We want an unmanned crop-spraying helicopter with a single main rotor. The buyers are spraying contractors who work small, wet or terraced fields where a tractor can't go. A two-person crew drives out in a van, fills up, flies, lands and repeats all day. It has to lift 20 kg of spray liquid and empty that load in under ten minutes on one battery charge. The crews already own 44.4 V battery sets and chargers, so stay on that voltage, with a drive rated at 7 kW. They also stock standard flat-fan spray tips and run them at 3 bar. The outermost tips should be at least 1.2 m apart.

With the main blades off, it has to fit a space 2.3 m long, 0.7 m wide and 0.85 m high in the van. Ready to fly but without liquid, keep it under 22 kg so that two people can lift it. It works in up to 40 °C, in its own chemical mist, and gets hosed down every evening. Pilots land hard: a touchdown at 0.7 m/s with a full load must not bend anything. If the drive quits in the air, the pilot must still be able to steer it down. People fill it wearing gloves, and servicing the spray system mustn't mean draining chemical onto the ground.

We expect to build 200 a year and sell at about €15,000, so aim for a build cost near €7,000 with batteries. We have machining, sheet metal, welding, a laminating room, woodworking, painting and an assembly hall. Outside we can call on moulders, foundries, forges, forming and printing shops, circuit board makers and the usual bearing, belt and fastener dealers.

## Design

**What a full load asks of the rotor**

My first mass estimate is 17 kg with the battery. For the loads I allow 19.2 kg, so with 20 kg of liquid the rotor must lift 385 N.

A 2.3 m rotor sweeps 4.15 m², and its ideal hover power is 385^1.5 / √(2 × 1.225 × 4.15) = 2.4 kW. A 1.8 m rotor would need 3.0 kW, 28% more from the same battery. A larger one pushes the tail back: the two discs are already only 73 mm apart in plan.

At 1,283 rpm the tips run at 155 m/s. Two blades of 80 mm chord then work at a mean lift coefficient of 0.43, which leaves room for gusts and turns. At 40 °C the thinner air raises that to 0.47, and the ideal power to 2.5 kW. I expect a full-load hover to take 30 N m at the mast, or 4.0 kW.

**Liquid beside the mast**

One large tank in the nose or behind the mast would shift the balance as it drains: 20 kg at 0.3 m is 59 N m. I hang two tanks beside the mast, centred on it fore and aft. Each sits on two cross-braced sheet brackets, with a diagonal stay to the rear against sway. A 100 N load 160 mm out from the frame pulls with only about 70 N on each upper bracket screw.

The tanks are rotomoulded HDPE with a 3 mm wall. At 400 a year a simple mould suits the price. Mouth, sealing land and thread tips are milled afterwards, because moulding alone does not hold them. The polypropylene lids have a tall handle and a five-start thread that opens in 170 degrees, for gloved hands. That thread is too deep to strip off a mould core, so it is cut on the lathe.

**Nine to one between two tanks**

The motor is a bought 7 kW outrunner of 330 rpm/V, turning at about 11,500 rpm. A single gear stage with a 14-tooth pinion needs a 126-tooth wheel. At module 2 that is 128 mm in radius, and the tanks begin 100 mm from the mast. So a 22:44 toothed belt comes first, then a 14:63 gear pair.

The drive gives 37 N m at the mast continuously and 46 at the controller's 200 A, against the 30 needed. The main gear is hobbed acetal on a steel pinion. At peak its teeth carry 46 / 0.063 = 730 N over a 29 mm face, about 30 MPa at the root, so gear life has to be proved on a rig. Six 6 mm pins drive its web at 9 MPa.

Two sprag bearings sit in the large belt pulley. One is rated at 9 N m, and the layshaft sees 46 / 4.5 = 10 N m, so one is not enough. When the motor stops, mast, layshaft and tail drive all keep turning together.

**A mast that runs below its whirl speed**

The mast is 42CrMo4, 15 mm outside with an 8 mm bore, swelling to 20 mm from below the upper bearing to above the swashplate. That gives about 270 N/mm at the hub. A straight 15 mm mast gives about 100 N/mm. With the swell I estimate a whirl speed of 1,500 rpm on firm ground, including the give of the frames, against the 1,283 that the rotor runs at. That margin is to be tested.

Shanked M5 bolts in reamed holes carry the torque. The single one at the gear sees 46 / 0.015 = 3.1 kN on each shear plane, or 156 MPa.

**Holding and steering the blades**

Each blade pulls with about 0.65 kg × 0.6 m × 134² = 7 kN. A thrust bearing in each 7075 grip takes it to an M6 screw in the spindle's end, at 350 MPa on a class 12.9 screw. Rubber dampers let the spindle rock until metal meets. With a 15 mm bore in the middle of the hub that would be at about 8 degrees, on the washers beside the dampers. The tip would then be 165 mm lower and clear the tail boom by about 40 mm at flat pitch, and pitch and blade bending can use that up. The bore is therefore 13.75 mm, which leaves the 12 mm spindle 0.87 mm of room 8 mm from its middle and stops it at about 6 degrees: the tip then drops 1,150 × sin 6° = 120 mm and clears the boom by about 85 mm. The swashplate's full 8 degrees of cyclic pitch can tilt the rotor about as far, so the flight board is set to hold it to 4, or the spindle would hammer on that stop. This clearance, the steering that is left, and the higher bending load on spindle and mast, are to be tested.

Carbon blades would be lighter, but the price points to routed spruce under glass cloth. A brass bar in the nose brings the centre of mass to the quarter chord, against flutter. Aluminium root plates stop on a steel bush, so neither wood nor glue sets the fit in the fork.

Three servos move the swashplate. If a blade asks for 3 N m, its link on the 47 mm arm carries 64 N, or 128 N for both. Each servo holds 2 / 0.025 = 80 N at its rated torque, 240 N for the three.

**A tail that works without the motor**

A separate tail motor would save the long belt, but it would die with the main battery. The tail is therefore belt-driven from the layshaft, through the boom with a quarter twist. Hover needs 30 / 1.43 = 21 N of side thrust and peak torque 32 N. I expect 49 N from the pair of moulded glass-filled nylon blades at full pitch.

The boom is 35 × 1 mm 6061 tube. Full tail thrust bends it to 67 MPa even without its two struts. Carbon of the same section would save about 0.15 kg, which is not worth its price here. The fin reaches 129 mm below the tail disc, to guard it.

**Flat plates, bent tubes and formed covers**

Two laser-cut 2 mm side plates stand 80 mm apart, joined by sawn cross bars. Milled bearing blocks and a shear web close the drive into a box. Dowel holes are reamed with plates and blocks screwed together, which lines up the bearings without a one-piece machined housing.

The undercarriage arches are the springs: bent 18 × 4 mm tube, welded to the skids and then aged. The canopy and fairings are vacuum-formed ASA halves, with 3 degrees of slope at keel and crown so that they leave the mould. Laminated covers would cost more labour on each machine. Gear hoods, electronics boxes and strut ends are sintered nylon, which needs no tooling.

**Spray line**

Three 02-size tips pass 0.8 l/min each at 3 bar, 2.4 l/min in all. One sits under the belly and one on each folding boom. The boom tubes carry the liquid themselves, and a ball detent and a stop pin hold them folded or open. Valves in the tank outlets close when the hose plugs are pulled.

**Power, wiring and spray mist**

Two 22.2 V, 16 Ah packs in series hold 0.71 kWh and sit in the nose. A separate 6.6 V pack takes over the servo supply if the main one fails. An arming plug below the right frame isolates the motor with the covers on.

The power board sits under a gasketed hood with cable glands. The flight board's box seals its leads in notched foam. The leads that pass the gears run outside the frames in lined clips, above the gear hoods; only the flow meter's lead and the hoses pass below. Air enters under the nose and leaves through the crown vents and the open rear cowl.

**Assembly and service**

The gear train is built on the lower block and goes onto the right frame. Motor, tail boom and both belts follow, then floor and left frame. The upper block comes down between the finished frames with its three servos. Undercarriage, swashplate, rear cowl, head, tail rotor, fairings, tanks, batteries and canopy come after.

Changing the motor belt means taking off covers, head and swashplate and lifting the upper block, but the frames stay together. For the tail belt, the tail shaft has to be drawn out as well. Changing packs means four thumb screws, the canopy and two straps. I accept the belt work for a closed, stiff drive box, and wanted a cover over the batteries. But a charge lasts one load at most, so the packs are changed at every landing: that has to be timed with crews, and if it holds them up, the canopy needs a battery hatch.

**Check against the brief**

- **Payload:** met on paper. A full-load hover should take 30 of the drive's 37 N m, and the mounts are sized for 20 kg at rest. Tanks 30 mm shallower would hold 2 × 9.4 = 18.8 litres to the neck's rim, and with plain water miss the target by about 1 kg. The added depth gives each 0.03 m × 0.039 m² = 1.2 litres more, so they hold 2 × 10.6 = 21.2 litres, which leaves some air above 10 litres in each.
- **Emptying time:** to be tested, together with the pressure at the tips. At 3 bar it takes 20 / 2.4 = 8.3 minutes. If the tips saw only 2 bar, it would take 10.2 minutes, which is too long.
- **One charge per load:** missed on paper, if a fifth of the charge is to be kept. A mean of 3.2 kW at the mast and 80% efficiency use about 0.56 of 0.71 kWh, which leaves only the fifth that lithium packs should keep. That is for spraying alone. Take-off and the way out and back come on top, so larger packs have to be worked out before release.
- **44.4 V, 7 kW:** met, as the bought motor's rating. At the mast, 37 N m × 134 rad/s leaves 5.0 kW continuously. Whether the crews' own packs match these, at 77 × 193 × 66 mm each and with keyed sockets, is still to be asked of the buyer.
- **Tips and pressure:** standard flat-fan tips fit, and the outer ones are 1.40 m apart against the 1.2 m asked, met. A full 3 bar at the tips is to be tested, because the pump is rated for its flow at 3 bar before the losses in hoses and valves. Its 2.5 l/min is barely above the 2.4 needed, so if the tips fall short it must give way to a stronger one.
- **Van space:** met, at 2.07 m with the tail rotor level, 0.61 m and 0.75 m, for a space of 2.3, 0.7 and 0.85 m.
- **Mass:** met on paper, at 17 kg estimated and 19.2 kg allowed for, under the limit of 22 kg. The first machine must be weighed.
- **Landing:** to be tested. 0.7 m/s is 9.6 J, and I estimate 12 J before the arches set. At 1 m/s they will bend slightly. This assumes that the rotor still carries the weight and both skids touch together. A landing without lift or on one skid, and the jolt on the tank mounts, have to be worked out; the arches or brackets may need to be thicker.
- **Steering after drive failure:** provided for, to be tested in flight.
- **Heat, mist and washing:** missed for washing, the rest to be tested. The crown vents and the slot round the mast let a hose jet in above the motor and its controller. A shield under the vents and behind the motor must keep it off both. Its shape and fixing have to be worked out: the canopy slides on over the motor from the front, so the part behind the motor cannot hang from it, and the air must still get round to the vents. The cooling at 40 °C has to be tested with it in place.
- **Gloves:** lid handle and short turn provided, to be tested with crews.
- **Servicing without a spill:** met for the tanks, which shut and need no draining. Missed for what is left in hoses, strainer and pump, which has to be caught in a tray. The line needs drain valves at its low points, under the strainer and at each boom, with hoses to a closed canister. With the tanks shut and the anti-drip nozzles closed, no air gets in and the liquid would hang in the hoses, so the line also needs an air inlet above the valves. Its place, and that of the valves on booms that fold, have to be worked out; how fully they empty the line is to be tested.
- **Build cost:** not costed. Aluminium tube, spruce blades, formed covers and rotomoulded tanks serve it, but the sum has to be set against the €7,000, with batteries, before release.

**Still to be drawn**

The model below has none of these yet:

- Vent shield, larger packs with room for them, and drain valves with their air inlet: hold up the release, but not test flights with water.

design.py (build123d, millimetres) builds the pieces and their assembly, and ends with product, the parts list, where each made piece names the folder of its shop programs. Its other words: bodies: what moves as one, the first standing still; joins: how the copies of a body hold; joints: a tree, each at 0 in the pose drawn; stops: copies that meet at the end of a range; loops: pins that close a linkage; couples: gears, screws, belts and cables; followers: pushed along until they touch; cables: drawn only; order: each copy with the way it comes from, and how far; show: about six seconds of the product at work; beside: lies by the product; yearly: how many are made in a year; spec: the ratings, loads, sizes and flows of such a product; drives: what moves each axis; tools: tool points with their payload; balances: it walks, flies, swims or balances; tolerances: datums, sizes and fits that matter, by piece. Part 1 of 5:

FILE: design.py
"""Electric single-rotor crop-spraying helicopter with two jug tanks.

The mast stands on the z axis; +y is aft and +x is the helicopter's left.
"""

import math
from bisect import bisect
from collections import defaultdict
from functools import cache, wraps
from itertools import accumulate

from build123d import *


X, Y, Z = Vector(1, 0, 0), Vector(0, 1, 0), Vector(0, 0, 1)
SIDES = (1, -1)  # left, right
ON_BASE = (Align.CENTER, Align.CENTER, Align.MIN)
PITCH = {2: 0.4, 2.5: 0.45, 3: 0.5, 4: 0.7, 5: 0.8, 6: 1, 8: 1.25, 10: 1.5}  # ISO metric coarse
CLEAR = {3: 3.4, 4: 4.5, 5: 5.5, 6: 6.6}
EDGE = 0.3  # lead-in on turned corners
TIGHT = 0.01  # a bearing's seat is so much under size: M7

# Undercarriage
TUBE_D, SKID_WALL, ARCH_WALL = 18, 1.5, 4  # the arches are the springs: with full tanks they take a sink of 0.8 m/s without a set
TRACK, ARCH_Y, ARCH_Z, ARCH_R, LEG_LEAN = 504, 175, 254, 100, 22
SKID_Z, SKID_REAR, SKID_BEND_Y, SKID_R = TUBE_D / 2, 290, -308, 40
COPE_SHORT = 3  # a coped tube ends this far from the axis that it meets
SADDLE_T, SADDLE_PITCH, SADDLE_GAP = 12, 28, 0.5
GEAR_SCREW_Y, GEAR_SCREW_Z = 12, 293
LUG_ANGLE, LUG_T, LUG_EYE = 28, 3, (23, 6)  # the struts' lugs stand so far round the rear arch's knees

# Frame
FRAME_X, FRAME_T = 40, 2
FRAME_OUT = FRAME_X + FRAME_T
BAR, BAR_SCREW_X, TRAY_T, DECK_T = 10, 20, 2, 3
FLOOR_BAR_Z, UPPER_BAR_Z, NOSE_BAR_Z = 304, 420, 458
BRACKET_BAR_Y, DECK_PITCH, NOSE_DECK_Y = 130, 106, -205
REAR_DECK_Y = BRACKET_BAR_Y + DECK_PITCH / 2
FLOOR_BARS = (-325, -BRACKET_BAR_Y, BRACKET_BAR_Y, BRACKET_BAR_Y + DECK_PITCH)
BARS = [*((y, FLOOR_BAR_Z) for y in FLOOR_BARS), *((y, UPPER_BAR_Z) for y in FLOOR_BARS[1:]), *((NOSE_DECK_Y + s * DECK_PITCH / 2, NOSE_BAR_Z) for s in SIDES)]
FLOOR_Z = FLOOR_BAR_Z + BAR / 2
DECK_HOLES = [(sx * 26, sy * 30) for sx in SIDES for sy in SIDES]
BLOCK_H, LOWER_Z, UPPER_Z, BLOCK_SCREWS = 12, 404, 507, (-33, 23, 86)
BLOCK_TOP, BLOCK_PINS, BLOCK_PIN_D, BLOCK_PIN_L = UPPER_Z + BLOCK_H, (-41, 94), 5, 12
WEB_Y, WEB_T, WEB_SCREW_X, WEB_WINDOW = -67, 3, 34.5, 26  # a shear web ahead of the main gear holds the upper block sideways
GUARD_GAP, GUARD_WALL, GUARD_TOP, GUARD_SCREW_Y, GUARD_SCREW_Z, CLINCH_D = 3, 2, 476, 40, 457, 5.4
CLAMP_T, CLAMP_YS, CLAMP_SCREW_ZS, CLAMP_EAR_Z = 12, (124, 218), (-24, -11), 27

# Main drive
MAST_D, MAST_BELLY_D, MAST_BORE, MAST_BELLY, MAST_TAPER = 15, 20, 8, (465, 611), 5.5  # 270 N/mm at the hub, which keeps the whirl speed above the rotor's
LAY_D, LAY_SHORT, LAY_SPRING_H = 12, 0.8, 1.6  # the layshaft ends short of its bearings' faces, and its upper bearing floats on a wave spring
MODULE, GEAR_TEETH, PINION_TEETH = 2, 63, 14
LAY_Y = MODULE * (GEAR_TEETH + PINION_TEETH) / 2
GEAR_Z, GEAR_FACE, GEAR_WEB, GEAR_BORE, GEAR_BOLTS_R, GEAR_BOLT_Z = 426, (-8, 21), 7, 28, 21, 452  # the teeth run in PTFE grease
GEAR_FLANGE_D, GEAR_FLANGE_T, GEAR_RING_T, GEAR_PIN_D = 54, 7, 3, 6  # six pins take the peak torque, at 9 MPa on the acetal
GEAR_PIN_ANGLES, GEAR_SCREW_ANGLES = range(0, 360, 60), range(30, 360, 60)
DRIVE_BOLT_D, DRIVE_BOLT_SEAT = 5, 12  # shanked bolts in reamed holes take the torque into the mast and out of it
GEAR_BACKLASH, PINION_BACKLASH = 0.08, 0.25  # the play comes off the steel teeth
PINION_PIN_Z, PINION_BOSS_D, TAIL_DRIVE_SCREW_Z = 414.6, 18, 481
BELT_PITCH, BELT_BACK = 5, 1.7  # HTD 5M
GROOVE_D, GROOVE_DEPTH, TOOTH_TIP_R = 3.2, 2.15, 0.5  # ISO 13050, H5M
MOTOR_TEETH, LAY_TEETH, TAIL_DRIVE_TEETH, TAIL_TEETH = 22, 44, 17, 16
MOTOR_BELT_Z, MOTOR_BELT_W, TAIL_BELT_W = 459.5, 20, 9
MOTOR_Y, MOTOR_Z, MOTOR_PCD, MOTOR_SHAFT, MOTOR_L = LAY_Y - 186.7, 488, 30, 10, 88  # spaced for a 540 mm belt
MOTOR_HUB_D, MOTOR_HUB_L, MOTOR_SCREW_Z, MOTOR_FLANGE_H = 20, 9, 476.5, 3
MOUNT_T, MOUNT_SCREW_Y = 8, 18
CLUTCH_D, CLUTCH_W = 32, 10  # two CSK12PP sprag bearings
CLUTCH_TIGHT, CLUTCH_LIP_D = 0.04, 28  # seated R6, as the aluminium pulley grows when warm; it hangs on them by a lip
CLUTCH_KEY_W, CLUTCH_KEY_DEPTH = 2, 0.6  # a DIN 6885 A key drives their outer rings
CLUTCH_KEY_R = CLUTCH_D / 2 - CLUTCH_KEY_DEPTH
CLUTCH_KEYWAY = CLUTCH_KEY_R + CLUTCH_KEY_W + 0.1
KEY_W, KEY_L, KEY_DEPTH, MOTOR_KEY_W, MOTOR_KEY_DEPTH = 4, 18, 2.5, 3, 1.8  # DIN 6885 A
MOTOR_PULLEY_W, MOTOR_KEYWAY = MOTOR_BELT_W + 2, MOTOR_SHAFT / 2 + MOTOR_KEY_W - MOTOR_KEY_DEPTH + 0.2
CLUTCH_Z, CLUTCH_L = MOTOR_BELT_Z - MOTOR_PULLEY_W / 2, 2 * CLUTCH_W
SPIGOT_D, FLANGE_T, MOTOR_FLANGE_D, TAIL_FLANGE_D = 15.5, 1.5, 39, 30
COLLAR_D, COLLAR_H, COLLAR_SCREW_Z = 28, 6, 3.2  # the mast's collar stays below the servos

# Rotor head
HUB_Z, HUB_FOOT_Z, HUB_T, HUB_BOLT_ZS, MAST_TOP = 725, 669, 28, (679, 699), 708
BARREL_D, BARREL_L = 31, 48
HUB_PLUG_X, HUB_PLUG_SEAT, FLUTE_X, FLUTE_Z, FLUTE = 14, 13, 12, -33, (20, 10)  # each side has a screw plug on the barrel, and a flute in the neck
SPINDLE_D, SPINDLE_TIP, SPINDLE_STOP, DAMPER_D, DAMPER_L, DAMPER_PROUD = 12, 10, 13.75, 22, 16, 2  # the hub's bore stops the spindle when it has rocked by 6 degrees
STEP_D, STEP_T, SHIM_T = 24, 1.5, 0.5
GRIP_IN = BARREL_L / 2 + DAMPER_PROUD + STEP_T + SHIM_T
GRIP_D, GRIP_SHOULDER, GRIP_FORK, GRIP_END, GRIP_FLAT = 34, 51, 68, 108, 15.5
NEEDLE_D, NEEDLE_W, NEEDLE_TIGHT = 16, 10, 0.03  # two HK1210 in each grip, seated R7, for a flapping moment of 45 N m
THRUST_D, THRUST_W, THRUST_SEAT = 24, 9, GRIP_SHOULDER + 1  # a 51100, for a pull of 7 kN at 1280 rpm
SPINDLE_END, CAP_T = THRUST_SEAT + THRUST_W, 4
BLADE_BOLT, BLADE_BOLT_D, ROTOR_R, CHORD = 92, 8, 1150, 80
FORK_GAP, BUSH_PLAY, ROOT_PLAY = 18, 0.1, 0.4  # the bolt draws the fork onto the blade's bush, and the root stays free
BLADE_ROOT_T = FORK_GAP - ROOT_PLAY
CHEEK_BUSH_D, CHEEK_FLANGE = 12, 1
PITCH_R, ARM_SCREWS = 47, (39.5, 47.5)
BLADE_SECTIONS = (100, 170)  # where the root pad ends, and where the aerofoil begins
BLADE_NOSE, BLADE_THICK, BLADE_EDGE, BLADE_BUSH_D, BLADE_BUTT = CHORD / 4, 0.15, 1, 12, 18  # bolt, lift and centre of mass lie on the quarter chord
ROOT_PLATE_T, ROOT_SCREWS = 2, [(28 + 15 * k, (-2, 8)[k % 2]) for k in range(5)]
WEIGHT, WEIGHT_Y, WEIGHT_SPAN, WEIGHT_GROOVE, GROOVE_SPAN = (6, 5), -13, (25, 1030), 6.4, (24.5, 1044)
BLADE_SKIN, ROOT_SKIN, BLADE_COLLAR_D = 0.15, 0.2, 15
STRIP_T, STRIP_Y, STRIP_FROM = 0.3, -10, 180  # the erosion strip round the nose
BLADE_COLLAR_L = BLADE_ROOT_T - 2 * ROOT_PLATE_T
BLADE_WOOD_T = BLADE_COLLAR_L - 2 * ROOT_SKIN

# Swashplate and its servos
SWASH_Z, SWASH_R, INNER_R, INNER_RISE = 580, 60, 30, 14
SWASH_BORE, SWASH_SEAT, KEEPER_R = 40, 52, 29.3  # a 6808, and the screws that keep it in
SWASH_BALL_D, SWASH_BALL_W, SWASH_SOCKET_D, SWASH_SOCKET_W = 29, 16, 35, 12  # a KGLM-20
FIXED_RING_R, TURNING_RING_R, TURNING_NECK_D = 29.5, 22, 43
BALL_D, BALL_HALF, ROD_END_L, SERVO_ROD = 7, 4.5, 17, 22
SERVO_ANGLES, HORN, HORN_T, HORN_UP, TAIL_HORN = (30, 150, 270), 25, 4, 6, 20  # at no pitch the horns stand a little above level
SERVO_L, SERVO_W, SERVO_EAR, SERVO_HOLES, SERVO_OFFSET = 40, 20, 16, (48, 10), 10  # standard servo case
SERVO_AXIS, SERVO_MOUNT_T, SERVO_FEET = 17, 10, (-5, -13.5)
SERVO_Z = BLOCK_TOP + SERVO_AXIS
SCISSOR_ARM, SCISSOR_LINK, SCISSOR_W, LUG_W, LINK_W = 22, 32, 12, 6, 4
DRIVER_R, DRIVER_Z, ANCHOR_Z, ANCHOR_FEET = 16, 622, 552, 20

# Tail
BOOM_D, BOOM_WALL, BOOM_Z, BOOM_FRONT = 35, 1, 497, 112
TAIL_Y = LAY_Y + 1348.7  # spaced for a 2780 mm belt
SOCKET = (-58, -32)  # the boom's seat in the tail case, from the tail shaft
COLLAR_Y, STRUT_Y, STRUT_D, STRUT_EAR, STRUT_DROP, STRUT_END_L = 655, 737, 10, 12, 29, 14
TAIL_SHAFT_D, TAIL_PULLEY_SCREW, CASE_X, CHEEK_X, CASE_TOP = 8, -9.7, 20, 14.6, 21.5
CASE_BEARING_X = CHEEK_X - 1.1  # two F688, with their flanges between the cheeks
CASE_SCREWS, CASE_SCREW_Z = (-52, -39), -24.5
TAIL_R, TAIL_PITCH, TAIL_TURN = 203, 15, 3
TAIL_BALL, TAIL_FORK, TAIL_BOLT, TAIL_BOLT_D, TAIL_BUSH_D = (17, 15), 33, 45, 5, 7.5
TAIL_FORK_GAP, TAIL_ROOT_T = 4.8, 4.4
TAIL_GRIP_D, TAIL_GRIP_FLAT, TAIL_CHEEK_FLANGE = 22, 10.3, 0.7
RING_X, YOKE_X, TAIL_LINK, SLEEVE = -30, -39, 25, (-7.2, 19.8)
TAIL_X = YOKE_X - TAIL_LINK - TAIL_BALL[1] * math.sin(math.radians(TAIL_PITCH))
FIN_T = 3

# Tanks and spray booms
TANK_X, TANK_W, TANK_L, TANK_WALL, NECK_D, NECK_Z, MOUTH_D = 202, 204, 216, 3, 150, 505, 136
NECK_STOCK = 0.8  # moulded onto the sealing land and the thread's tips, and milled off; the neck itself has 1.7 of room a side in the lid
STARTS, LEAD, RIDGE_Z, RIDGE_SPAN, FLANK = 5, 30, 491.5, 90, 30  # the neck's thread
RIDGE_TIPS, RIDGE_W, RIDGE_DENT = (78.4, 76.7), 1.4, 0.8  # its tips' radii on neck and lid; inside, the wall follows the thread
# z, how far the side is drawn in, corner radius
TANK_BOWL = [(188, 72, 26), (194, 50, 42), (208, 27, 55), (232, 8, 62), (265, 0, 62)]
TANK_SHOULDER = [(432, 0, 62), (455, 3, 64), (474, 10, 70), (486, 19, 78)]
TANK_BOLT_X, TANK_BOLT_ZS, BOSS_H = 189, (306, 418), 3
LID_D, LID_SKIRT, LID_T, LID_TURN, LID_OPENS, GASKET_T, GASKET_SQUEEZE = 165, 19, 3, 36, 170, 3, 0.8
BRACKET_T, BRACKET_R, BRACKET_H, BRACKET_FLANGE = 3, 3, 132, 27
BRACKET_Z = sum(TANK_BOLT_ZS) / 2
STAY_T, STAY_R, STAY_W, STAY_X, STAY_ANGLE, STAY_TAB = 4, 4, 12, 174, 39, 24
HINGE_Y, HINGE_Z, SWIVEL_T, FRICTION_T, SPRING_H = -216, 104, 4, 1.5, 1.15
STOP_R, STOP_D, HINGE_FLANGE = 16, 6, 11
DETENT_R, DETENT_D, DETENT_BALL, DETENT_SEAT, DETENT_TRAVEL = 17, 8, 6.5, 5, 1.3
SPRAY_D, SPRAY_Z, SPRAY_OFFSET, SPRAY_ROOT, SPRAY_TIP, SPRAY_CLAMP_Y = 16, 124, 20, -30, 465, 22
SPRAY_FOLDED, SPRAY_SWING = 5, 85
MANIFOLD_Z, GAUGE_Y, GAUGE_Z = 222, -204, 122

SKIN, SEAM, KEEL = 1.5, 0.09, math.tan(math.radians(3))  # the halves stop short of the middle plane by the seam
# y, half width, z of keel, shoulder and crown, fullness above and below, lean above and below
CANOPY = [
    (-436, 28, 342, 349, 358, 2.6, 2.6, 0.05, 0.05),
    (-431, 43, 337, 349, 368, 2.6, 2.6, 0.06, 0.08),
    (-418, 57, 330, 350, 384, 2.5, 2.8, 0.08, 0.1),
    (-390, 71, 315, 358, 415, 2.4, 3.2, 0.1, 0.14),
    (-335, 89, 285, 393, 473, 2.3, 4, 0.14, 0.18),
    (-266, 106, 256, 441, 535, 2.3, 4.6, 0.16, 0.2),
    (-215, 112, 242, 468, 571, 2.3, 5, 0.17, 0.2),
    (-140, 114, 240, 498, 607, 2.3, 5, 0.17, 0.18),
    (-70, 114, 240, 510, 627, 2.3, 5, 0.17, 0.18),
    (20, 114, 240, 515, 632, 2.4, 5, 0.16, 0.18),
    (135, 114, 240, 516, 638, 2.6, 5, 0.16, 0.18),
]
# The trimmed rear edge, from keel to crown: y, z, corner radius
CANOPY_EDGE = [(-228, 225, 0), (-196, 272, 60), (-150, 312, 90), (-121, 400, 200), (-112, 487, 10), (119, 487, 10), (119, 553, 10), (70, 553, 150), (-62, 526, 3.2), (-20, 546, 100), (55, 566, 60), (100, 596, 50), (118, 645, 0)]
MAST_SLOT_R, MAST_SLOT_Y = 45, -12
INTAKE_Y, INTAKE_Z, INTAKE_H = -392, 340, 14.4  # the air intake under the nose
TAPE_W, TAPE_T = 24, 0.8
VENT_W, VENT_ROW = 5, 10
VENTS = [(-250, 17), (-236, 16), (-222, 15), (-208, 14), (-195, 13), (-183, 12), (-171, 11), (-159, 10), (-148, 9), (-138, 8), (-128, 8), (-119, 7), (-110, 7), (-101, 7)]  # y and length
VENT_RUNS = [(0, 12), (1, 13), (2, 12), (1, 11), (2, 12), (3, 11), (4, 8)]  # each row's first and last of these, from the middle outward
FAIRING = [
    (-112, 97, 250, 500, 600, 4, 6, 0.05, 0.1),
    (110, 97, 270, 500, 590, 4, 6, 0.05, 0.1),
    (230, 86, 310, 500, 566, 3.5, 4.5, 0.08, 0.1),
    (330, 62, 370, 497, 539, 3, 3.2, 0.08, 0.1),
    (480, 42, 438, 494, 523, 2.4, 2.4, 0.03, 0.03),
    (566, 27, 468, 497, 523, 2, 2, 0, 0),
]
FAIRING_END = 558
FAIRING_EDGE = [(310, 340, 0), (290, 348, 30), (123, 348, 10), (123, 444, 9.5), (102, 444, 9.5), (102, 330, 10), (-105, 330, 10), (-105, 492, 10), (124, 492, 10), (136, 545, 10), (308, 545, 10), (308, 570, 0)]
COWL = [(50, 101, 520, 546, 626, 2.4, 2, 0.12, 0), (135, 90, 520, 546, 633, 2.5, 2, 0.12, 0), (230, 69, 520, 546, 621, 2.7, 2, 0.1, 0), (335, 40, 520, 546, 598, 3, 2, 0.05, 0)]
COWL_Z, COWL_TAIL = 546.5, ((292, 546.5), (326, 602))  # its tail is open, and lets the cooling air out
FORMER_T, FORMER_SCREW = 3, (31, -17.5)
CANOPY_POSTS, CANOPY_POST_X = [(-84, 500), (104, 507)], 111.8
FAIRING_POSTS, FAIRING_POST_X = [(-80, 410), (150, 454), (60, 409)], 91.8
FAIRING_TAIL, FAIRING_TAIL_X = (470, 485), 40.8
GROMMET_D, GROMMET_LIP = 9, 3
BUSH_D, BUSH_L, BUSH_FLANGE = 6, 6, 1  # screws clamp through these in rubber and nylon

# Electrics and pump
PACK, PACK_CORNER, PACK_Y, PAD_T = (77, 193, 66), 4, -235.5, 3
STRAP_YS, STRAP_W, STRAP_T, STRAP_SLOT, STRAP_LEAN = (-290, -172), 20, 1.2, 3, 27
PACK_STOP, PACK_STOP_HOLE = (15, 20, 2), 6  # an angle's foot, height and wall
SIDE_PAD_AT, SIDE_PAD_LEAN = (-229, 378), 24  # along the frames' front diagonals
POWER_BOARD, POWER_Y, POWER_HOLES, POWER_RISE = (74, 84), 183, [(sx * 32, sy * 37) for sx in SIDES for sy in SIDES], 6
FLIGHT_BOARD, BOARD_T, BOARD_CORNER = (62, 84), 1.6, 3
POWER_PLUGS = {"battery": (16, -34), "pump": (-16, -34), "link": (0, 36), "charge": (-19, 36)}
BACKUP = (70, 40, 20)
HOOD, HOOD_WALL, HOOD_H, HOOD_GLANDS = (79, 90), 2, 28, {"battery": (0, -30), "pump": (-19, -30), "link": (0, 32), "charge": (-19, 32)}  # its roof stands so far above the board
FLIGHT_PLUGS = {
    "servo 2": (-20, -21), "servo 1": (-6.5, -21), "flow": (5, -21), "servo 3": (16.5, -21), "servo supply": (0, -35), "motor": (14.5, -35),
    "tail servo": (-23.5, 20.5), "receiver": (-12, 19), "modem": (-1.5, 19), "radar": (10, 19), "lamp": (20.5, 19), "puck": (-9, 28.5), "link": (10, 27.5), "backup": (4, 37),
}
BOX, BOX_WALL, BOX_H, BOX_BOSS, BOBBIN_H, BOX_VENT_D = (68, 90), 2, 36.5, 6, 8, 5
SEAL_W, SEAL_H, SEAL_T, SEAL_GRIP = 50, 5.5, 4, 1  # two foam combs at each end of the box; each hole is so much smaller than its lead
ENTRY_DEPTH, ENTRY_W, ENTRY_LIP, ENTRY_WINDOW = 9, 49, 1.2, 45  # the combs' pocket
ENTRY_DROP = (ENTRY_DEPTH + GASKET_SQUEEZE) / 2  # from the rim to the leads
# Where each lead leaves the box, and its diameter
FRONT_LANES = {"servo 2": (-18, 4), "servo 1": (-10.5, 4), "flow": (-3.5, 3), "servo 3": (3.5, 4), "servo supply": (11.5, 6), "motor": (19, 3)}
REAR_LANES = {"tail servo": (-19.5, 3), "puck": (-14.5, 3), "receiver": (-9.5, 3), "modem": (-4.5, 3), "radar": (0.5, 3), "link": (6.5, 5), "backup": (13.5, 5), "lamp": (19.5, 3)}
FUSE_Y, FUSE_Z, PLUG_Y, PLUG_Z, PANEL_SCREW = -205, 440, -92, 288, (12, 14)  # the arming plug pulls out below the right frame, with the covers on
FUSE_HOLES, PLUG_HOLES = ([(y + s * PANEL_SCREW[0], z + PANEL_SCREW[1]) for s in SIDES] for y, z in ((FUSE_Y, FUSE_Z), (PLUG_Y, PLUG_Z)))
LOOM_Y, LOOM_Z, LOOM_D = 126, 448, 16  # the looms pass the drive outside the frames, clamped above the gear guards
LEAD_D, SERVO_LEAD_D, P_CLIP_T, TIE_YS = 10, 4, 1.5, (600, 830, 1080, 1320)
PUMP_Y, PUMP_HOLES, PUMP_Z = 45, [(sx * 24, 45 + sy * 45) for sx in SIDES for sy in SIDES], 350
STRAINER_Y, STRAINER_HOLES, TEE_Z = -25, [(s * 12, -25) for s in SIDES], 122
NOZZLE_Y, NOZZLE_HOLES, RADAR_Y = 100, [(s * 8, 100) for s in SIDES], 205


# ---------------------------------------------------------------- features that the pieces share

FEATURES = []


def piece(make):
    """Builds a piece once, and keeps its holes and its turned outline with it, as a drawing would."""

    @cache
    @wraps(make)
    def built(*sizes):
        FEATURES.clear()
        part = make(*sizes)
        part.features = list(FEATURES)
        return part

    return built


def polar(r, angle, z=0, across=0):
    return Vector(r, across, z).rotate(Axis.Z, angle)


def seat(at, z=Z, x=None):
    return Location(Plane(origin=at, z_dir=z, x_dir=x))


def rod(d, at, along, length):
    return Solid.make_cylinder(d / 2, length, Plane(origin=at, z_dir=along))


def holes(kind, points, along, d, depth, through=True, sink=0, pitch=None):
    """Holes that start at points. kind: drill, ream, bore or tap; sink: the diameter of a 90 degree countersink."""
    along, cutters = Vector(along).normalized(), []
    pitch = (pitch or PITCH[d]) if kind == "tap" else 0
    sink = sink or (d + 2 * EDGE) * (kind in ("bore", "ream", "socket") and d >= 8)
    for at in map(Vector, points):
        outline = [(0, -0.01), *([(sink / 2, -0.01), (sink / 2, 0), (d / 2, (sink - d) / 2)] if sink else [(d / 2, -0.01)]), (d / 2, depth + 0.01 * through)]
        if through or kind == "bore":
            outline += [(0, outline[-1][1])]
        else:
            core, end = (d - pitch) / 2, depth + 2 * pitch
            outline += [(core, depth), (core, end)] * (kind == "tap") + [(0, end + 0.6 * core)]
        cutters.append(seat(at, along) * Solid.revolve(Face(Wire.make_polygon([(r, 0, z) for r, z in outline])), 360, Axis.Z))
        FEATURES.append(dict(kind=kind, at=at, along=along, d=d, depth=depth, through=through, sink=sink, pitch=pitch))
    add(cutters, mode=Mode.SUBTRACT)


def corners(lands, sign, edge):
    """The (diameter, z) corners of a row of lands (d, from, to, and d at the end if it tapers), with the outer edges broken."""
    points = [p for d, a, b, *end in lands for p in ((d, a), (end[0] if end else d, b))]
    points, out = [p for p, q in zip(points, [None, *points]) if p != q], []
    for k, (d, z) in enumerate(points):
        before, after = points[k - 1] if k else (d - 9 * sign, z), points[k + 1] if k + 1 < len(points) else (d - 9 * sign, z)
        if sign < 0 and 0 < k < len(points) - 1:
            out.append((d, z))
        elif edge and before[1] == z and sign * (d - before[0]) > 3 * edge and after[0] == d:
            out += [(d - 2 * edge * sign, z), (d, z + edge)]
        elif edge and after[1] == z and sign * (d - after[0]) > 3 * edge and before[0] == d:
            out += [(d, z - edge), (d - 2 * edge * sign, z)]
        else:
            out.append((d, z))
    return out


def turned(outside, inside=(), edge=EDGE):
    """A body of revolution about z from its lands, outside and inside; a bore of 0 is solid."""
    outer = corners(outside, 1, edge)
    inner = corners(inside, -1, edge) if inside else [(0, outside[0][1]), (0, outside[-1][2])]
    FEATURES.append(dict(kind="turn", outside=outer, inside=inner))
    revolve(Face(Wire.make_polygon([(d / 2, 0, z) for d, z in outer + inner[::-1]])), Axis.Z)


def outline(points):
    """A face through (u, v) or (u, v, corner radius)."""
    face = Face(Wire.make_polygon([p[:2] for p in points]))
    for u, v, r in (p for p in points if len(p) > 2 and p[2]):
        face = face.fillet_2d(r, [min(face.vertices(), key=lambda c: math.hypot(c.X - u, c.Y - v))])
    return face if face.normal_at().Z > 0 else -face


def mirrored(points):
    """One half of an outline, completed about the v axis."""
    return [*points, *((-p[0], *p[1:]) for p in reversed(points) if p[0])]


def prism(face, plane, start, end, mode=Mode.ADD):
    extrude(plane.offset(start) * face, amount=end - start, dir=plane.z_dir, mode=mode)


def block(xs, ys, zs, mode=Mode.ADD):
    add(Solid.make_box(xs[1] - xs[0], ys[1] - ys[0], zs[1] - zs[0], Plane((xs[0], ys[0], zs[0]))), mode=mode)


ALONG_X = Plane.YZ  # u is y, v is z
ALONG_Y = Plane(origin=(0, 0, 0), x_dir=-X, z_dir=Y)  # u is -x, v is z


def eased(rows, count):
    """Rows at even steps, on curves that pass through the given ones and never overshoot them."""
    steps = [math.hypot(b[0] - a[0], max(abs(v - u) for u, v in zip(a[1:5], b[1:5]))) for a, b in zip(rows, rows[1:])]
    rates = [[(v - u) / h for u, v in zip(a, b)] for a, b, h in zip(rows, rows[1:], steps)]
    slopes = [rates[0], *([2 * p * q / (p + q) if p * q > 0 else 0 for p, q in zip(a, b)] for a, b in zip(rates, rates[1:])), rates[-1]]
    out = []
    for i in range(count):
        s, k = i * sum(steps) / (count - 1), 0
        while k < len(steps) - 1 and s > steps[k]:
            s, k = s - steps[k], k + 1
        t, h = s / steps[k], steps[k]
        out.append([(1 + 2 * t) * (1 - t) ** 2 * a + t * (1 - t) ** 2 * h * p + t * t * (3 - 2 * t) * b + t * t * (t - 1) * h * q for a, b, p, q in zip(rows[k], rows[k + 1], slopes[k], slopes[k + 1])])
    return out


def quarter(row, upper, count=12):
    """Evenly spaced points of a cover's section, from its shoulder crease to its crown or keel."""
    y, w, z0, zs, z1, n1, n0, lean1, lean0 = row
    high, n, lean = (z1 - zs, n1, lean1) if upper else (z0 - zs, n0, lean0)
    fine = []
    for k in range(201):
        t = k * math.pi / 400
        rise = math.sin(t) ** (2 / n)
        x = w * (1 - lean * rise) * abs(math.cos(t)) ** (2 / n) * (k < 200)
        fine.append((x, y, zs + rise * (high - math.copysign(KEEL * x, high))))
    run = [0, *accumulate(math.dist(a, b) for a, b in zip(fine, fine[1:]))]
    spots = [(bisect(run, s := run[-1] * k / count) - 1, s) for k in range(1, count)]
    return [Vector(fine[0]), *(Vector(fine[i]) + (Vector(fine[i + 1]) - Vector(fine[i])) * ((s - run[i]) / (run[i + 1] - run[i])) for i, s in spots), Vector(fine[-1])]


def skin(rows, count, wall=0.0, skirt=0.0, nose=False, whole=False):
    """The left half of a cover's body, or all of it. With wall: the room inside, which a skirt carries past the middle plane."""
    grid, wires = [quarter(r, False)[::-1] + quarter(r, True)[1:] for r in eased(rows, count)], []
    for i, ring in enumerate(grid):
        if wall:
            ahead, behind, moved = grid[max(i - 1, 0)], grid[min(i + 1, count - 1)], []
            shift = wall * max(1 - i / 3, 0) if nose else -0.5 * (i == 0)
            for j, p in enumerate(ring):
                across = ring[j + 1] - ring[j - 1] if 0 < j < 24 else X * (1 if j == 0 else -1)
                out, along = Vector(across.Z, 0, -across.X).normalized(), behind[j] - ahead[j]
                slope = along.dot(out) / along.Y
                moved.append(p + Y * (shift + 0.5 * (i == count - 1)) + out * (shift * slope - wall * math.hypot(1, slope)))
            ring = moved
        keel, crown, runs = ring[0], ring[-1], [ring[:13], ring[12:]]
        runs += [[Vector(-p.X, p.Y, p.Z) for p in run[::-1]] for run in runs[::-1]] * whole
        back = [] if whole else [crown, *[crown + Vector(-skirt, 0, skirt * KEEL), keel + Vector(-skirt, 0, -skirt * KEEL)] * bool(skirt), keel]
        wires.append(Wire([Edge.make_spline(run, parameters=list(range(13))) for run in runs] + [Edge.make_line(a, b) for a, b in zip(back, back[1:])]))
    return Solid.make_loft(wires)


def involute(teeth, backlash):
    """A 20 degree spur gear's section, with a tooth on +x; the turned blank tops the teeth."""
    pitch_r = MODULE * teeth / 2
    base, tip, root = pitch_r * math.cos(math.radians(20)), pitch_r + 1.1 * MODULE, pitch_r - 1.25 * MODULE
    roll = lambda r: math.tan(a := math.acos(min(base / r, 1))) - a
    half = lambda r: math.degrees((math.pi * MODULE / 2 - backlash) / (2 * pitch_r) + roll(pitch_r) - roll(r))
    foot, edges = max(base, root), []
    for k in range(teeth):
        mid = 360 * k / teeth
        for s in (-1, 1):
            edges.append(Edge.make_three_point_arc(*(polar(r, mid + s * half(r)) for r in (foot, (foot + tip) / 2, tip))))
            if foot > root:
                edges.append(Edge.make_line(polar(root, mid + s * half(foot)), polar(foot, mid + s * half(foot))))
        edges.append(Edge.make_line(polar(tip, mid - half(tip)), polar(tip, mid + half(tip))))
        edges.append(Edge.make_line(polar(root, mid + half(foot)), polar(root, mid + 360 / teeth - half(foot))))
    return Face(Wire(edges))


def pulley_d(teeth):
    """Across the tips of an HTD 5M pulley."""
    return round(teeth * BELT_PITCH / math.pi - 1.14, 2)


def groove_r(teeth):
    """The radius on which the belt grooves' centres lie."""
    return pulley_d(teeth) / 2 - GROOVE_DEPTH + GROOVE_D / 2


@cache
def toothed(teeth):
    """An HTD 5M pulley's section: round grooves, which flare through the tips' radii."""
    with BuildSketch(mode=Mode.PRIVATE) as section:
        Circle(pulley_d(teeth) / 2)
        with PolarLocations(groove_r(teeth), teeth):
            Circle(GROOVE_D / 2, mode=Mode.SUBTRACT)
        fillet([v for v in section.vertices() if abs(math.hypot(v.X, v.Y) - pulley_d(teeth) / 2) < 0.001], TOOTH_TIP_R)
    return section.face()


def grooves(teeth, top, depth, through=False):
    """Cuts a pulley's teeth in its blank."""
    FEATURES.extend(dict(kind="drill" if through else "bore", at=polar(groove_r(teeth), 360 * k / teeth, top), along=-Z, d=GROOVE_D, depth=depth, through=through, sink=0, pitch=0) for k in range(teeth))
    prism(Face(Wire.make_circle(pulley_d(teeth)), [toothed(teeth).outer_wire()]), Plane.XY, top - depth, top, Mode.SUBTRACT)


def elbow(pivot, ball, side):
    """Where the arm and the link of a scissor meet, in the plane x = 0."""
    span = ball - pivot
    along = (SCISSOR_ARM**2 - SCISSOR_LINK**2 + span.length**2) / (2 * span.length)
    return pivot + span.normalized() * along + X.cross(span.normalized()) * side * math.sqrt(SCISSOR_ARM**2 - along**2)


# ---------------------------------------------------------------- undercarriage

LEG = Vector(-math.sin(math.radians(LEG_LEAN)), 0, math.cos(math.radians(LEG_LEAN)))  # up the left leg
LEG_RUN = (ARCH_Z - SKID_Z) / LEG.Z
ARCH_TURN = 90 - LEG_LEAN
ARCH_CUT = ARCH_R * math.tan(math.radians(ARCH_TURN / 2))
ARCH_LEG, ARCH_TOP = LEG_RUN - ARCH_CUT - COPE_SHORT, TRACK + 2 * LEG_RUN * LEG.X - 2 * ARCH_CUT
LUG_OUT, LUG_UP = (v.rotate(Axis.Y, LUG_ANGLE) for v in (X, Z))
LUG_AT = Vector(ARCH_TOP / 2, ARCH_Y, ARCH_Z - ARCH_R) + LUG_UP * ARCH_R
RETURN = Vector(TRACK / 2, 0, SKID_Z) + LEG * 2 * SKID_R  # the axis of the skid's return


def tube_along(path, wall):
    with BuildSketch(Plane(origin=path @ 0, z_dir=path % 0)) as section:
        Circle(TUBE_D / 2)
        Circle(TUBE_D / 2 - wall, mode=Mode.SUBTRACT)
    sweep(section.sketch, path)


@piece
def make_arch():
    feet = [Vector(s * TRACK / 2, 0, SKID_Z) for s in SIDES]
    start, knee = feet[0] + LEG * COPE_SHORT, feet[0] + LEG * LEG_RUN
    with BuildLine() as path:
        FilletPolyline(start, knee, (-knee.X, 0, knee.Z), (-start.X, 0, start.Z), radius=ARCH_R)
    with BuildPart() as arch:
        tube_along(path.wire(), ARCH_WALL)
        holes("cope", [foot - Y * TUBE_D / 2 for foot in feet], Y, TUBE_D, TUBE_D)
    return arch.part


@piece
def make_skid():
    """Lies along y, and bends up toward +z and back to the front leg."""
    top = 2 * SKID_R
    with BuildLine() as path:
        Line((0, SKID_REAR, 0), (0, SKID_BEND_Y, 0))
        ThreePointArc((0, SKID_BEND_Y, 0), (0, SKID_BEND_Y - SKID_R, SKID_R), (0, SKID_BEND_Y, top))
        Line((0, SKID_BEND_Y, top), (0, -ARCH_Y - COPE_SHORT, top))
    with BuildPart() as skid:
        tube_along(path.wire(), SKID_WALL)
        holes("cope", [(0, -ARCH_Y, top + TUBE_D / 2)], -Z, TUBE_D, TUBE_D)
    return skid.part


def hinged_skid(side):
    """A skid with the upright hole for its spray boom's pivot."""
    down = (-Z).rotate(Axis.Y, side * LEG_LEAN)
    blank = make_skid.__wrapped__()
    with BuildPart() as skid:
        add(blank)
        holes("drill", [Vector(0, HINGE_Y, 2 * SKID_R) - down * TUBE_D / 2], down, 6.2, TUBE_D)
    return skid.part


@piece
def make_left_skid():
    return hinged_skid(1)


@piece
def make_right_skid():
    return hinged_skid(-1)


@piece
def make_strut_lug():
    with BuildSketch() as shape:
        add(outline([(2, -7.5), (LUG_EYE[0] + 7, -1, 5), (LUG_EYE[0] + 7, LUG_EYE[1] + 7, 5), (-2, LUG_EYE[1] + 7, 2), (-2, 7.5)]))
        Circle(TUBE_D / 2, mode=Mode.SUBTRACT)
        with Locations(LUG_EYE):
            Circle(CLEAR[4] / 2, mode=Mode.SUBTRACT)
    with BuildPart() as lug:
        extrude(shape.sketch, LUG_T)
    return lug.part


@piece
def make_gear_clamp():
    """Upper half of an arch clamp; the tube's axis is z."""
    rise, foot = GEAR_SCREW_Z - ARCH_Z, SADDLE_PITCH / 2
    with BuildPart() as clamp:
        prism(outline(mirrored([(foot + 5, SADDLE_GAP), (foot + 5, 16, 4), (GEAR_SCREW_Y + 5, 24, 4), (GEAR_SCREW_Y + 5, rise + 5, 4)])), Plane.XY, 0, SADDLE_T)
        add(rod(TUBE_D, (0, 0, 0), Z, SADDLE_T), mode=Mode.SUBTRACT)
        add(rod(14, (0, 23, 0), Z, SADDLE_T), mode=Mode.SUBTRACT)
        holes("tap", [(s * GEAR_SCREW_Y, rise, SADDLE_T) for s in SIDES], -Z, 4, SADDLE_T)
        holes("tap", [(s * foot, SADDLE_GAP, SADDLE_T / 2) for s in SIDES], Y, 4, 11, through=False)
    return clamp.part


@piece
def make_gear_cap():
    foot = SADDLE_PITCH / 2
    with BuildPart() as cap:
        prism(outline(mirrored([(foot + 5, -SADDLE_GAP), (foot + 5, -7, 1), (foot - 4.8, -7, 2.2), (5.5, -12.5, 6)])), Plane.XY, 0, SADDLE_T)
        add(rod(TUBE_D, (0, 0, 0), Z, SADDLE_T), mode=Mode.SUBTRACT)
        holes("drill", [(s * foot, -7, SADDLE_T / 2) for s in SIDES], Y, CLEAR[4], 7 - SADDLE_GAP)
    return cap.part


# ---------------------------------------------------------------- frame

BLOCK_HOLES, BLOCK_PIN_HOLES = ([(y, z + BLOCK_H / 2) for y in ys for z in (LOWER_Z, UPPER_Z)] for ys in (BLOCK_SCREWS, BLOCK_PINS))
CLAMP_HOLES = [(y, BOOM_Z + z) for y in CLAMP_YS for z in CLAMP_SCREW_ZS]
MOUNT_HOLES = [(MOTOR_Y + s * MOUNT_SCREW_Y, MOTOR_Z - MOUNT_T / 2) for s in SIDES]
GUARD_HOLES = [(s * GUARD_SCREW_Y, GUARD_SCREW_Z) for s in SIDES]
GEAR_HOLES = [(a * ARCH_Y + b * GEAR_SCREW_Y, GEAR_SCREW_Z) for a in SIDES for b in SIDES]
PACK_Z, PACK_FRONT, PACK_REAR = FLOOR_Z + TRAY_T + PAD_T, PACK_Y - PACK[1] / 2, PACK_Y + PACK[1] / 2
PACK_TOP = PACK_Z + 2 * PACK[2] + PAD_T
PACK_STOP_YS = (PACK_REAR + PAD_T, PACK_FRONT - PAD_T)  # their padded faces
FRONT_STOP_HOLES = [(s * BAR_SCREW_X, PACK_STOP_YS[1] - PACK_STOP_HOLE) for s in SIDES]
FRAME_WINDOWS = [
    [(-316, 318), (-212, 318), (-262, 430)],
    [(-196, 326), (-146, 326), (-146, 442), (-248, 442)],
    [(-116, 318), (-18, 318), (-116, 392)],
    [(0, 322), (44, 374), (44, 396), (-92, 396)],
    [(16, 318), (116, 318), (116, 396), (78, 396)],
    [(-60, 416), (72, 416), (72, 449), (-60, 449)],
    [(-56, 465), (56, 465), (56, 498), (-56, 498)],
    [(82, 469), (108, 469), (108, 490), (82, 490)],
    [(-134, 432), (-74, 424), (-74, 470), (-134, 470)],
    [(144, 318), (226, 318), (144, 400)],
    [(234, 330), (234, 408), (156, 408)],
    [(174, 434), (232, 434), (206, 462), (206, 498), (174, 498)],
]


@piece
def make_side_frame():
    """u is y, v is z."""
    top = BLOCK_TOP - 0.5
    notch = [(48, top, 2), (43, top - 9, 3), (29, top - 9, 2), (29, top - 4, 2), (24, top, 2)]  # the left servo's horn dips into it
    with BuildSketch() as plate:
        add(outline([(-333, 297, 4), (-290, 297, 20), (-200, 285, 20), (246, 285, 8), (246, 440, 20), (228, 470, 20), (228, top, 8), *notch, (-92, top, 12), (-138, 494, 20), (-150, 466, 10), (-268, 466, 10), (-333, 318, 10)]))
        for window in FRAME_WINDOWS:
            add(outline([(*p, 6) for p in window]), mode=Mode.SUBTRACT)
        with Locations(*BARS, *BLOCK_HOLES, *CLAMP_HOLES, *GEAR_HOLES, *CANOPY_POSTS, *FAIRING_POSTS):
            Circle(CLEAR[4] / 2, mode=Mode.SUBTRACT)
        with Locations(*MOUNT_HOLES):
            SlotOverall(CLEAR[4] + 4, CLEAR[4], mode=Mode.SUBTRACT)  # the motor slides to tension its belt
        with Locations(*FUSE_HOLES, *PLUG_HOLES):
            Circle(CLEAR[3] / 2, mode=Mode.SUBTRACT)
        with Locations(*GUARD_HOLES):
            Circle(CLINCH_D / 2, mode=Mode.SUBTRACT)  # for self-clinching nuts
        with Locations((LOOM_Y, LOOM_Z)):
            Circle(LOOM_D / 2, mode=Mode.SUBTRACT)
        with Locations(*[(y, FLOOR_Z - STRAP_SLOT / 2) for y in STRAP_YS]):
            RectangleRounded(STRAP_W + 4, STRAP_SLOT, 1, mode=Mode.SUBTRACT)  # the battery straps go round the frames
        with Locations((STRAP_YS[1], PACK_TOP - 6)):
            RectangleRounded(STRAP_W + 4, 20, 2, mode=Mode.SUBTRACT)
    with BuildPart() as frame:
        extrude(plate.sketch, FRAME_T)
        holes("ream", [(y, z, FRAME_T) for y, z in BLOCK_PIN_HOLES], -Z, BLOCK_PIN_D + 0.01, FRAME_T)
    return frame.part


@piece
def make_cross_bar():
    with BuildPart() as bar:
        Box(2 * FRAME_X, BAR, BAR)
        holes("tap", [(s * BAR_SCREW_X, 0, BAR / 2) for s in SIDES], -Z, 3, BAR)
        for s in SIDES:
            holes("tap", [(s * FRAME_X, 0, 0)], -s * X, 4, 11, through=False)
    return bar.part


@piece
def make_floor():
    half = FRAME_X - 0.5
    with BuildSketch() as plate:
        add(outline(mirrored([(half, PACK_STOP_YS[1] - PACK_STOP[0], 4), (half, FLOOR_BARS[-1] + 8, 4)])))
        for y, width, length in ((-290, 30, 44), (PACK_Y, 30, 44), (-180, 30, 56), (-86, 62, 66), (PUMP_Y, 58, 66)):
            with Locations((0, y)):
                RectangleRounded(width, length, 8, mode=Mode.SUBTRACT)
        with Locations(*[(s * BAR_SCREW_X, y) for s in SIDES for y in FLOOR_BARS], *FRONT_STOP_HOLES, *STRAINER_HOLES, *PUMP_HOLES, *NOZZLE_HOLES):
            Circle(CLEAR[3] / 2, mode=Mode.SUBTRACT)
        with Locations(*[(x, POWER_Y + y) for x, y in POWER_HOLES]):
            Circle(4.2 / 2, mode=Mode.SUBTRACT)  # for self-clinching standoffs
    with BuildPart() as floor:
        extrude(plate.sketch, TRAY_T)
    return floor.part


@piece
def make_pack_stop():
    """An angle; its back is y = 0. The lower pack drops in between two of them."""
    foot, high, wall = PACK_STOP
    with BuildPart() as stop:
        prism(outline([(0, 0), (foot, 0), (foot, wall), (wall, wall), (wall, high), (0, high)]), ALONG_X, -BAR_SCREW_X - 7, BAR_SCREW_X + 7)
        holes("drill", [(s * BAR_SCREW_X, PACK_STOP_HOLE, wall) for s in SIDES], -Z, CLEAR[3], wall)
    return stop.part


@piece
def make_deck():
    with BuildSketch() as plate:
        RectangleRounded(66, DECK_PITCH + 12, 6)
        with Locations((0, 0)):
            RectangleRounded(22, 84, 8, mode=Mode.SUBTRACT)
        with Locations(*[(a * BAR_SCREW_X, b * DECK_PITCH / 2) for a in SIDES for b in SIDES]):
            Circle(CLEAR[3] / 2, mode=Mode.SUBTRACT)
    with BuildPart() as deck:
        extrude(plate.sketch, DECK_T)
        holes("tap", [(x, y, DECK_T) for x, y in DECK_HOLES], -Z, 3, DECK_T)
    return deck.part


SERVO_MOUNT_R = SWASH_R - BALL_HALF - SERVO_EAR - SERVO_MOUNT_T / 2
SERVO_FOOT_HOLES = [polar(SERVO_MOUNT_R, a, 0, HORN - SERVO_OFFSET + t) for a in SERVO_ANGLES for t in SERVO_FEET]


def bearing_block(seats, taps=()):
    """Carries mast and layshaft; its two ears reach forward to the shear web. seats: y, diameter, depth, and the bore below."""
    w, ear = FRAME_X, 2 * WEB_SCREW_X - FRAME_X
    spine = [(ear, -46, 6), (ear, WEB_Y, 1), (w, WEB_Y, 1), (w, -25, 2), (23, -25, 6), (23, 3, 6), (w, 3, 2), (w, 27, 1), (31, 33, 3), (14, 33, 8), (14, 68, 8), (26, 70, 3), (w, 79, 2), (w, 99, 2)]
    with BuildPart() as carrier:
        prism(outline(mirrored(spine)), Plane.XY, 0, BLOCK_H)
        for y, seat_d, depth, bore in seats:
            add(rod(bore, (0, y, 0), Z, BLOCK_H), mode=Mode.SUBTRACT)
            holes("bore", [(0, y, BLOCK_H)], -Z, seat_d, depth, through=False)
        if taps:
            holes("tap", [p + Z * BLOCK_H for p in taps], -Z, 3, BLOCK_H)
        holes("tap", [(s * WEB_SCREW_X, WEB_Y, BLOCK_H / 2) for s in SIDES], Y, 4, 11, through=False)
        for s in SIDES:
            holes("tap", [(s * w, y, BLOCK_H / 2) for y in BLOCK_SCREWS], -s * X, 4, 9.5, through=False)
            holes("ream", [(s * w, y, BLOCK_H / 2) for y in BLOCK_PINS], -s * X, BLOCK_PIN_D - 0.02, BLOCK_PIN_L - FRAME_T + 1, through=False)
    return carrier.part


@piece
def make_bearing_block():
    """The lower one, for a 6002 and the 6901 that locates the layshaft; it goes in turned over."""
    return bearing_block([(0, 32 - TIGHT, 9, 26), (LAY_Y, 24 - TIGHT, 6, 20)])


@piece
def make_upper_bearing_block():
    """For a 6904, and a 6901 that slides in its G6 seat, on a wave spring."""
    return bearing_block([(0, 37 - TIGHT, 9, 32), (LAY_Y, 24.02, 6 + LAY_SPRING_H, 20)], [*SERVO_FOOT_HOLES, *(Vector(s * ANCHOR_FEET, LAY_Y, 0) for s in SIDES)])


WEB_HOLES = [[(s * WEB_SCREW_X, z + BLOCK_H / 2) for s in SIDES] for z in (LOWER_Z, UPPER_Z)]


@piece
def make_shear_web():
    """Closes blocks and frames to a box; v is z. The motor's belt runs through its window, and a servo's horn dips into its notch."""
    half = FRAME_X - 0.5
    with BuildSketch() as plate:
        add(outline(mirrored([(half, LOWER_Z, 2), (half, BLOCK_TOP, 2), (WEB_WINDOW, BLOCK_TOP, 2), (WEB_WINDOW, UPPER_Z + 1, 6)])))
        with Locations((0, MOTOR_BELT_Z)):
            RectangleRounded(2 * WEB_WINDOW, MOTOR_BELT_W + 8, 3, mode=Mode.SUBTRACT)
        with Locations(*WEB_HOLES[0], *WEB_HOLES[1]):
            Circle(CLEAR[4] / 2, mode=Mode.SUBTRACT)
    with BuildPart() as web:
        extrude(plate.sketch, WEB_T)
    return web.part


@piece
def make_gear_guard():
    """A hood over the teeth that stand out of a frame, drawn on the left; it is open below, to drain and to be greased."""
    inner = MODULE * (GEAR_TEETH + 2) / 2 + GUARD_GAP
    outer, low, roof = inner + GUARD_WALL, GEAR_Z + GEAR_FACE[0] - GUARD_GAP, GEAR_Z + GEAR_FACE[1] + GUARD_GAP
    half = math.sqrt(outer**2 - FRAME_OUT**2)
    with BuildPart() as guard:
        turned([(2 * outer, low, roof + GUARD_WALL)], [(2 * inner, low, roof), (FRAME_OUT, roof, roof + GUARD_WALL)], edge=0)
        block((FRAME_OUT, outer), (-outer, outer), (low, GUARD_TOP), Mode.INTERSECT)
        prism(outline(mirrored([(half, roof), (half, GUARD_TOP, 5)])), ALONG_X, FRAME_OUT, FRAME_OUT + GUARD_WALL)
        holes("drill", [(FRAME_OUT, y, z) for y, z in GUARD_HOLES], X, CLEAR[4], GUARD_WALL)
    return guard.part


@piece
def make_motor_mount():
    w, y = FRAME_X, MOUNT_SCREW_Y
    with BuildPart() as mount:
        prism(outline(mirrored([(w, -y - 6, 2), (w, -y + 6, 2), (22, -y + 6, 6), (22, y - 6, 6), (w, y - 6, 2), (w, y + 6, 2)])), Plane.XY, -MOUNT_T, 0)
        add(rod(16, (0, 0, 0), -Z, MOUNT_T), mode=Mode.SUBTRACT)
        holes("drill", [polar(MOTOR_PCD / 2, 45 + 90 * k) for k in range(4)], -Z, CLEAR[4], MOUNT_T)
        for s in SIDES:
            holes("tap", [(s * w, t * y, -MOUNT_T / 2) for t in SIDES], -s * X, 4, 11, through=False)
    return mount.part


def slit_clamp(shape, thickness, ear_half, ear_v):
    """A ring round the tail boom, whose axis is z, slit between two ears."""
    prism(outline(mirrored(shape)), Plane.XY, -thickness / 2, thickness / 2)
    holes("bore", [(0, 0, thickness / 2)], -Z, BOOM_D, thickness)
    block((-1.5, 1.5), sorted((0, 2 * ear_v)), (-thickness, thickness), Mode.SUBTRACT)
    holes("drill", [(ear_half, ear_v, 0)], -X, CLEAR[4], ear_half - 1.5)


@piece
def make_boom_clamp():
    w, low, high = FRAME_X, CLAMP_SCREW_ZS[0] - 5, CLAMP_SCREW_ZS[1] + 5
    with BuildPart() as clamp:
        slit_clamp([(14, -22.5, 4), (22, low, 4), (w, low, 2), (w, high, 2), (22, high, 4), (22, 11, 18), (10, 21, 4), (10, CLAMP_EAR_Z + 5, 2)], CLAMP_T, 10, CLAMP_EAR_Z)
        holes("tap", [(-10, CLAMP_EAR_Z, 0)], X, 4, 8.5)
        holes("tap", [(s * FORMER_SCREW[0], FORMER_SCREW[1], CLAMP_T / 2) for s in SIDES], -Z, 3, CLAMP_T)
        for s in SIDES:
            holes("tap", [(s * w, v, 0) for v in CLAMP_SCREW_ZS], -s * X, 4, 11, through=False)
    return clamp.part

def post(reach):
    length = reach - GROMMET_LIP - FRAME_OUT
    with BuildPart() as body:
        turned([(8, 0, length)])
        holes("tap", [(0, 0, 0)], Z, 4, 11, through=False)
        holes("tap", [(0, 0, length)], -Z, 4, 11, through=False)
    return body.part


@piece
def make_canopy_post():
    return post(CANOPY_POST_X)


@piece
def make_fairing_post():
    return post(FAIRING_POST_X)


@piece
def make_fairing_clamp():
    """Grips the boom, and carries the tail of each fairing half."""
    reach, v, ear = FAIRING_TAIL_X - GROMMET_LIP, FAIRING_TAIL[1] - BOOM_Z, -CLAMP_EAR_Z
    with BuildPart() as clamp:
        slit_clamp([(10, ear - 5, 2), (10, -21, 4), (17, v - 5, 4), (reach, v - 5, 1), (reach, v + 5, 1), (21, v + 5, 3.5), (21, 21, 20)], 10, 10, ear)
        holes("tap", [(-10, ear, 0)], X, 4, 8.5)
        for s in SIDES:
            holes("tap", [(s * reach, v, 0)], -s * X, 4, 11, through=False)
    return clamp.part


# ---------------------------------------------------------------- main drive


@piece
def make_mast():
    """Hollow, and ground to h6; it is thickest where it bends most, from below the upper bearing to above the swashplate."""
    foot, (low, high) = LOWER_Z + 0.2, MAST_BELLY
    lands = [(MAST_D, foot, low - MAST_TAPER), (MAST_D, low - MAST_TAPER, low, MAST_BELLY_D), (MAST_BELLY_D, low, high), (MAST_BELLY_D, high, high + MAST_TAPER, MAST_D), (MAST_D, high + MAST_TAPER, MAST_TOP)]
    with BuildPart() as mast:
        turned(lands, [(MAST_BORE, foot, MAST_TOP)])
        holes("tap", [(0, 0, foot)], Z, 10, 17, through=False)
        holes("ream", [(0, -MAST_D / 2, z) for z in (GEAR_BOLT_Z, *HUB_BOLT_ZS)], Y, DRIVE_BOLT_D + 0.01, MAST_D)
    return mast.part


@piece
def make_mast_collar():
    with BuildPart() as collar:
        turned([(25, 0, 0.5), (COLLAR_D, 0.5, COLLAR_H)], [(MAST_BELLY_D + 0.02, 0, COLLAR_H)], edge=0.2)
        for angle in (90, 210):
            holes("tap", [polar(COLLAR_D / 2, angle, COLLAR_SCREW_Z)], -polar(1, angle), 3, (COLLAR_D - MAST_BELLY_D) / 2 + 0.3)
    return collar.part


@piece
def make_gear_hub():
    """Stands on the lower mast bearing; the main gear lies on its flange."""
    foot, top = LOWER_Z + 9 - GEAR_Z, GEAR_BOLT_Z + 7 - GEAR_Z
    with BuildPart() as hub:
        turned([(20, foot, -GEAR_FLANGE_T), (GEAR_FLANGE_D, -GEAR_FLANGE_T, 0), (GEAR_BORE, 0, top)], [(MAST_D + 0.02, foot, top)])
        holes("tap", [polar(GEAR_BOLTS_R, a) for a in GEAR_SCREW_ANGLES], -Z, 4, GEAR_FLANGE_T)
        holes("ream", [polar(GEAR_BOLTS_R, a) for a in GEAR_PIN_ANGLES], -Z, GEAR_PIN_D - 0.02, GEAR_FLANGE_T)
        for s in SIDES:
            block((-15, 15), sorted((s * DRIVE_BOLT_SEAT, s * 15)), (GEAR_BOLT_Z - GEAR_Z - 6, top), Mode.SUBTRACT)
        holes("ream", [(0, -DRIVE_BOLT_SEAT, GEAR_BOLT_Z - GEAR_Z)], Y, DRIVE_BOLT_D + 0.01, 2 * DRIVE_BOLT_SEAT)
    return hub.part


@piece
def make_main_gear():
    """It is drawn a quarter turn from its hub; the pins stand on its spokes."""
    tip = MODULE * (GEAR_TEETH + 2)
    with BuildPart() as gear:
        turned([(tip, *GEAR_FACE)], [(104, GEAR_FACE[0], 0), (GEAR_BORE + 0.05, 0, GEAR_WEB), (104, GEAR_WEB, GEAR_FACE[1])], edge=0)
        prism(involute(GEAR_TEETH, GEAR_BACKLASH), Plane.XY, *GEAR_FACE, Mode.INTERSECT)
        holes("ream", [polar(GEAR_BOLTS_R, a - 90, GEAR_WEB) for a in GEAR_PIN_ANGLES], -Z, GEAR_PIN_D + 0.03, GEAR_WEB)
        holes("drill", [polar(GEAR_BOLTS_R, a - 90, GEAR_WEB) for a in GEAR_SCREW_ANGLES], -Z, CLEAR[4], GEAR_WEB)
        holes("drill", [polar(39, a - 90, GEAR_WEB) for a in GEAR_SCREW_ANGLES], -Z, 22, GEAR_WEB)
    return gear.part


@piece
def make_gear_ring():
    """Spreads the screws' clamp over the acetal, and shuts the drive pins in."""
    with BuildSketch() as plate:
        Circle(GEAR_FLANGE_D / 2)
        Circle(GEAR_BORE / 2 + 0.3, mode=Mode.SUBTRACT)
        with Locations(*[polar(GEAR_BOLTS_R, a) for a in GEAR_SCREW_ANGLES]):
            Circle(CLEAR[4] / 2, mode=Mode.SUBTRACT)
    with BuildPart() as ring:
        extrude(plate.sketch, GEAR_RING_T)
    return ring.part


@piece
def make_layshaft():
    foot, top = LOWER_Z + LAY_SHORT, BLOCK_TOP - LAY_SHORT
    with BuildPart() as shaft:
        turned([(LAY_D, foot, top)])
        holes("tap", [(0, 0, foot)], Z, 6, 9, through=False)
        holes("tap", [(0, 0, top)], -Z, 6, 16, through=False)
        holes("ream", [(-LAY_D / 2, 0, PINION_PIN_Z)], X, 3.98, LAY_D)
        block((LAY_D / 2 - 0.8, LAY_D), (-6, 6), (TAIL_DRIVE_SCREW_Z - 4, TAIL_DRIVE_SCREW_Z + 4), Mode.SUBTRACT)
        with BuildSketch(ALONG_X.offset(LAY_D / 2)), Locations((0, CLUTCH_Z + CLUTCH_W)):
            SlotOverall(KEY_L, KEY_W, rotation=90)
        extrude(amount=-KEY_DEPTH, mode=Mode.SUBTRACT)
    return shaft.part


PINION_FACE = (GEAR_Z + GEAR_FACE[0] - 0.5, GEAR_Z + GEAR_FACE[1] + 0.5)


@piece
def make_pinion():
    foot, top, tip = LOWER_Z + 6, CLUTCH_Z, MODULE * (PINION_TEETH + 2)
    with BuildPart() as pinion:
        turned([(SPIGOT_D, foot, foot + 0.6), (PINION_BOSS_D, foot + 0.6, PINION_FACE[0]), (tip, *PINION_FACE), (SPIGOT_D, PINION_FACE[1], top)], [(LAY_D + 0.01, foot, top)], edge=0)
        prism(involute(PINION_TEETH, PINION_BACKLASH), Plane.XY, foot, top, Mode.INTERSECT)
        holes("ream", [(-PINION_BOSS_D / 2, 0, PINION_PIN_Z)], X, 3.98, PINION_BOSS_D)
    return pinion.part


@piece
def make_lay_pulley():
    """Its lip lies on z = 0, and is uppermost when fitted. The keyway runs between two of the lightening holes."""
    high = MOTOR_PULLEY_W
    with BuildPart() as pulley:
        Cylinder(pulley_d(LAY_TEETH) / 2 + 1, high, align=ON_BASE)
        Cylinder(CLUTCH_LIP_D / 2, high, align=ON_BASE, mode=Mode.SUBTRACT)
        holes("bore", [Z * high], -Z, CLUTCH_D - CLUTCH_TIGHT, CLUTCH_L, through=False)
        block((0, CLUTCH_KEYWAY), (-CLUTCH_KEY_W / 2, CLUTCH_KEY_W / 2), (0, high), Mode.SUBTRACT)
        grooves(LAY_TEETH, high, high, through=True)
        holes("drill", [polar(24, 36 * (k + 0.5), high) for k in range(10)], -Z, 11, high)
    return pulley.part
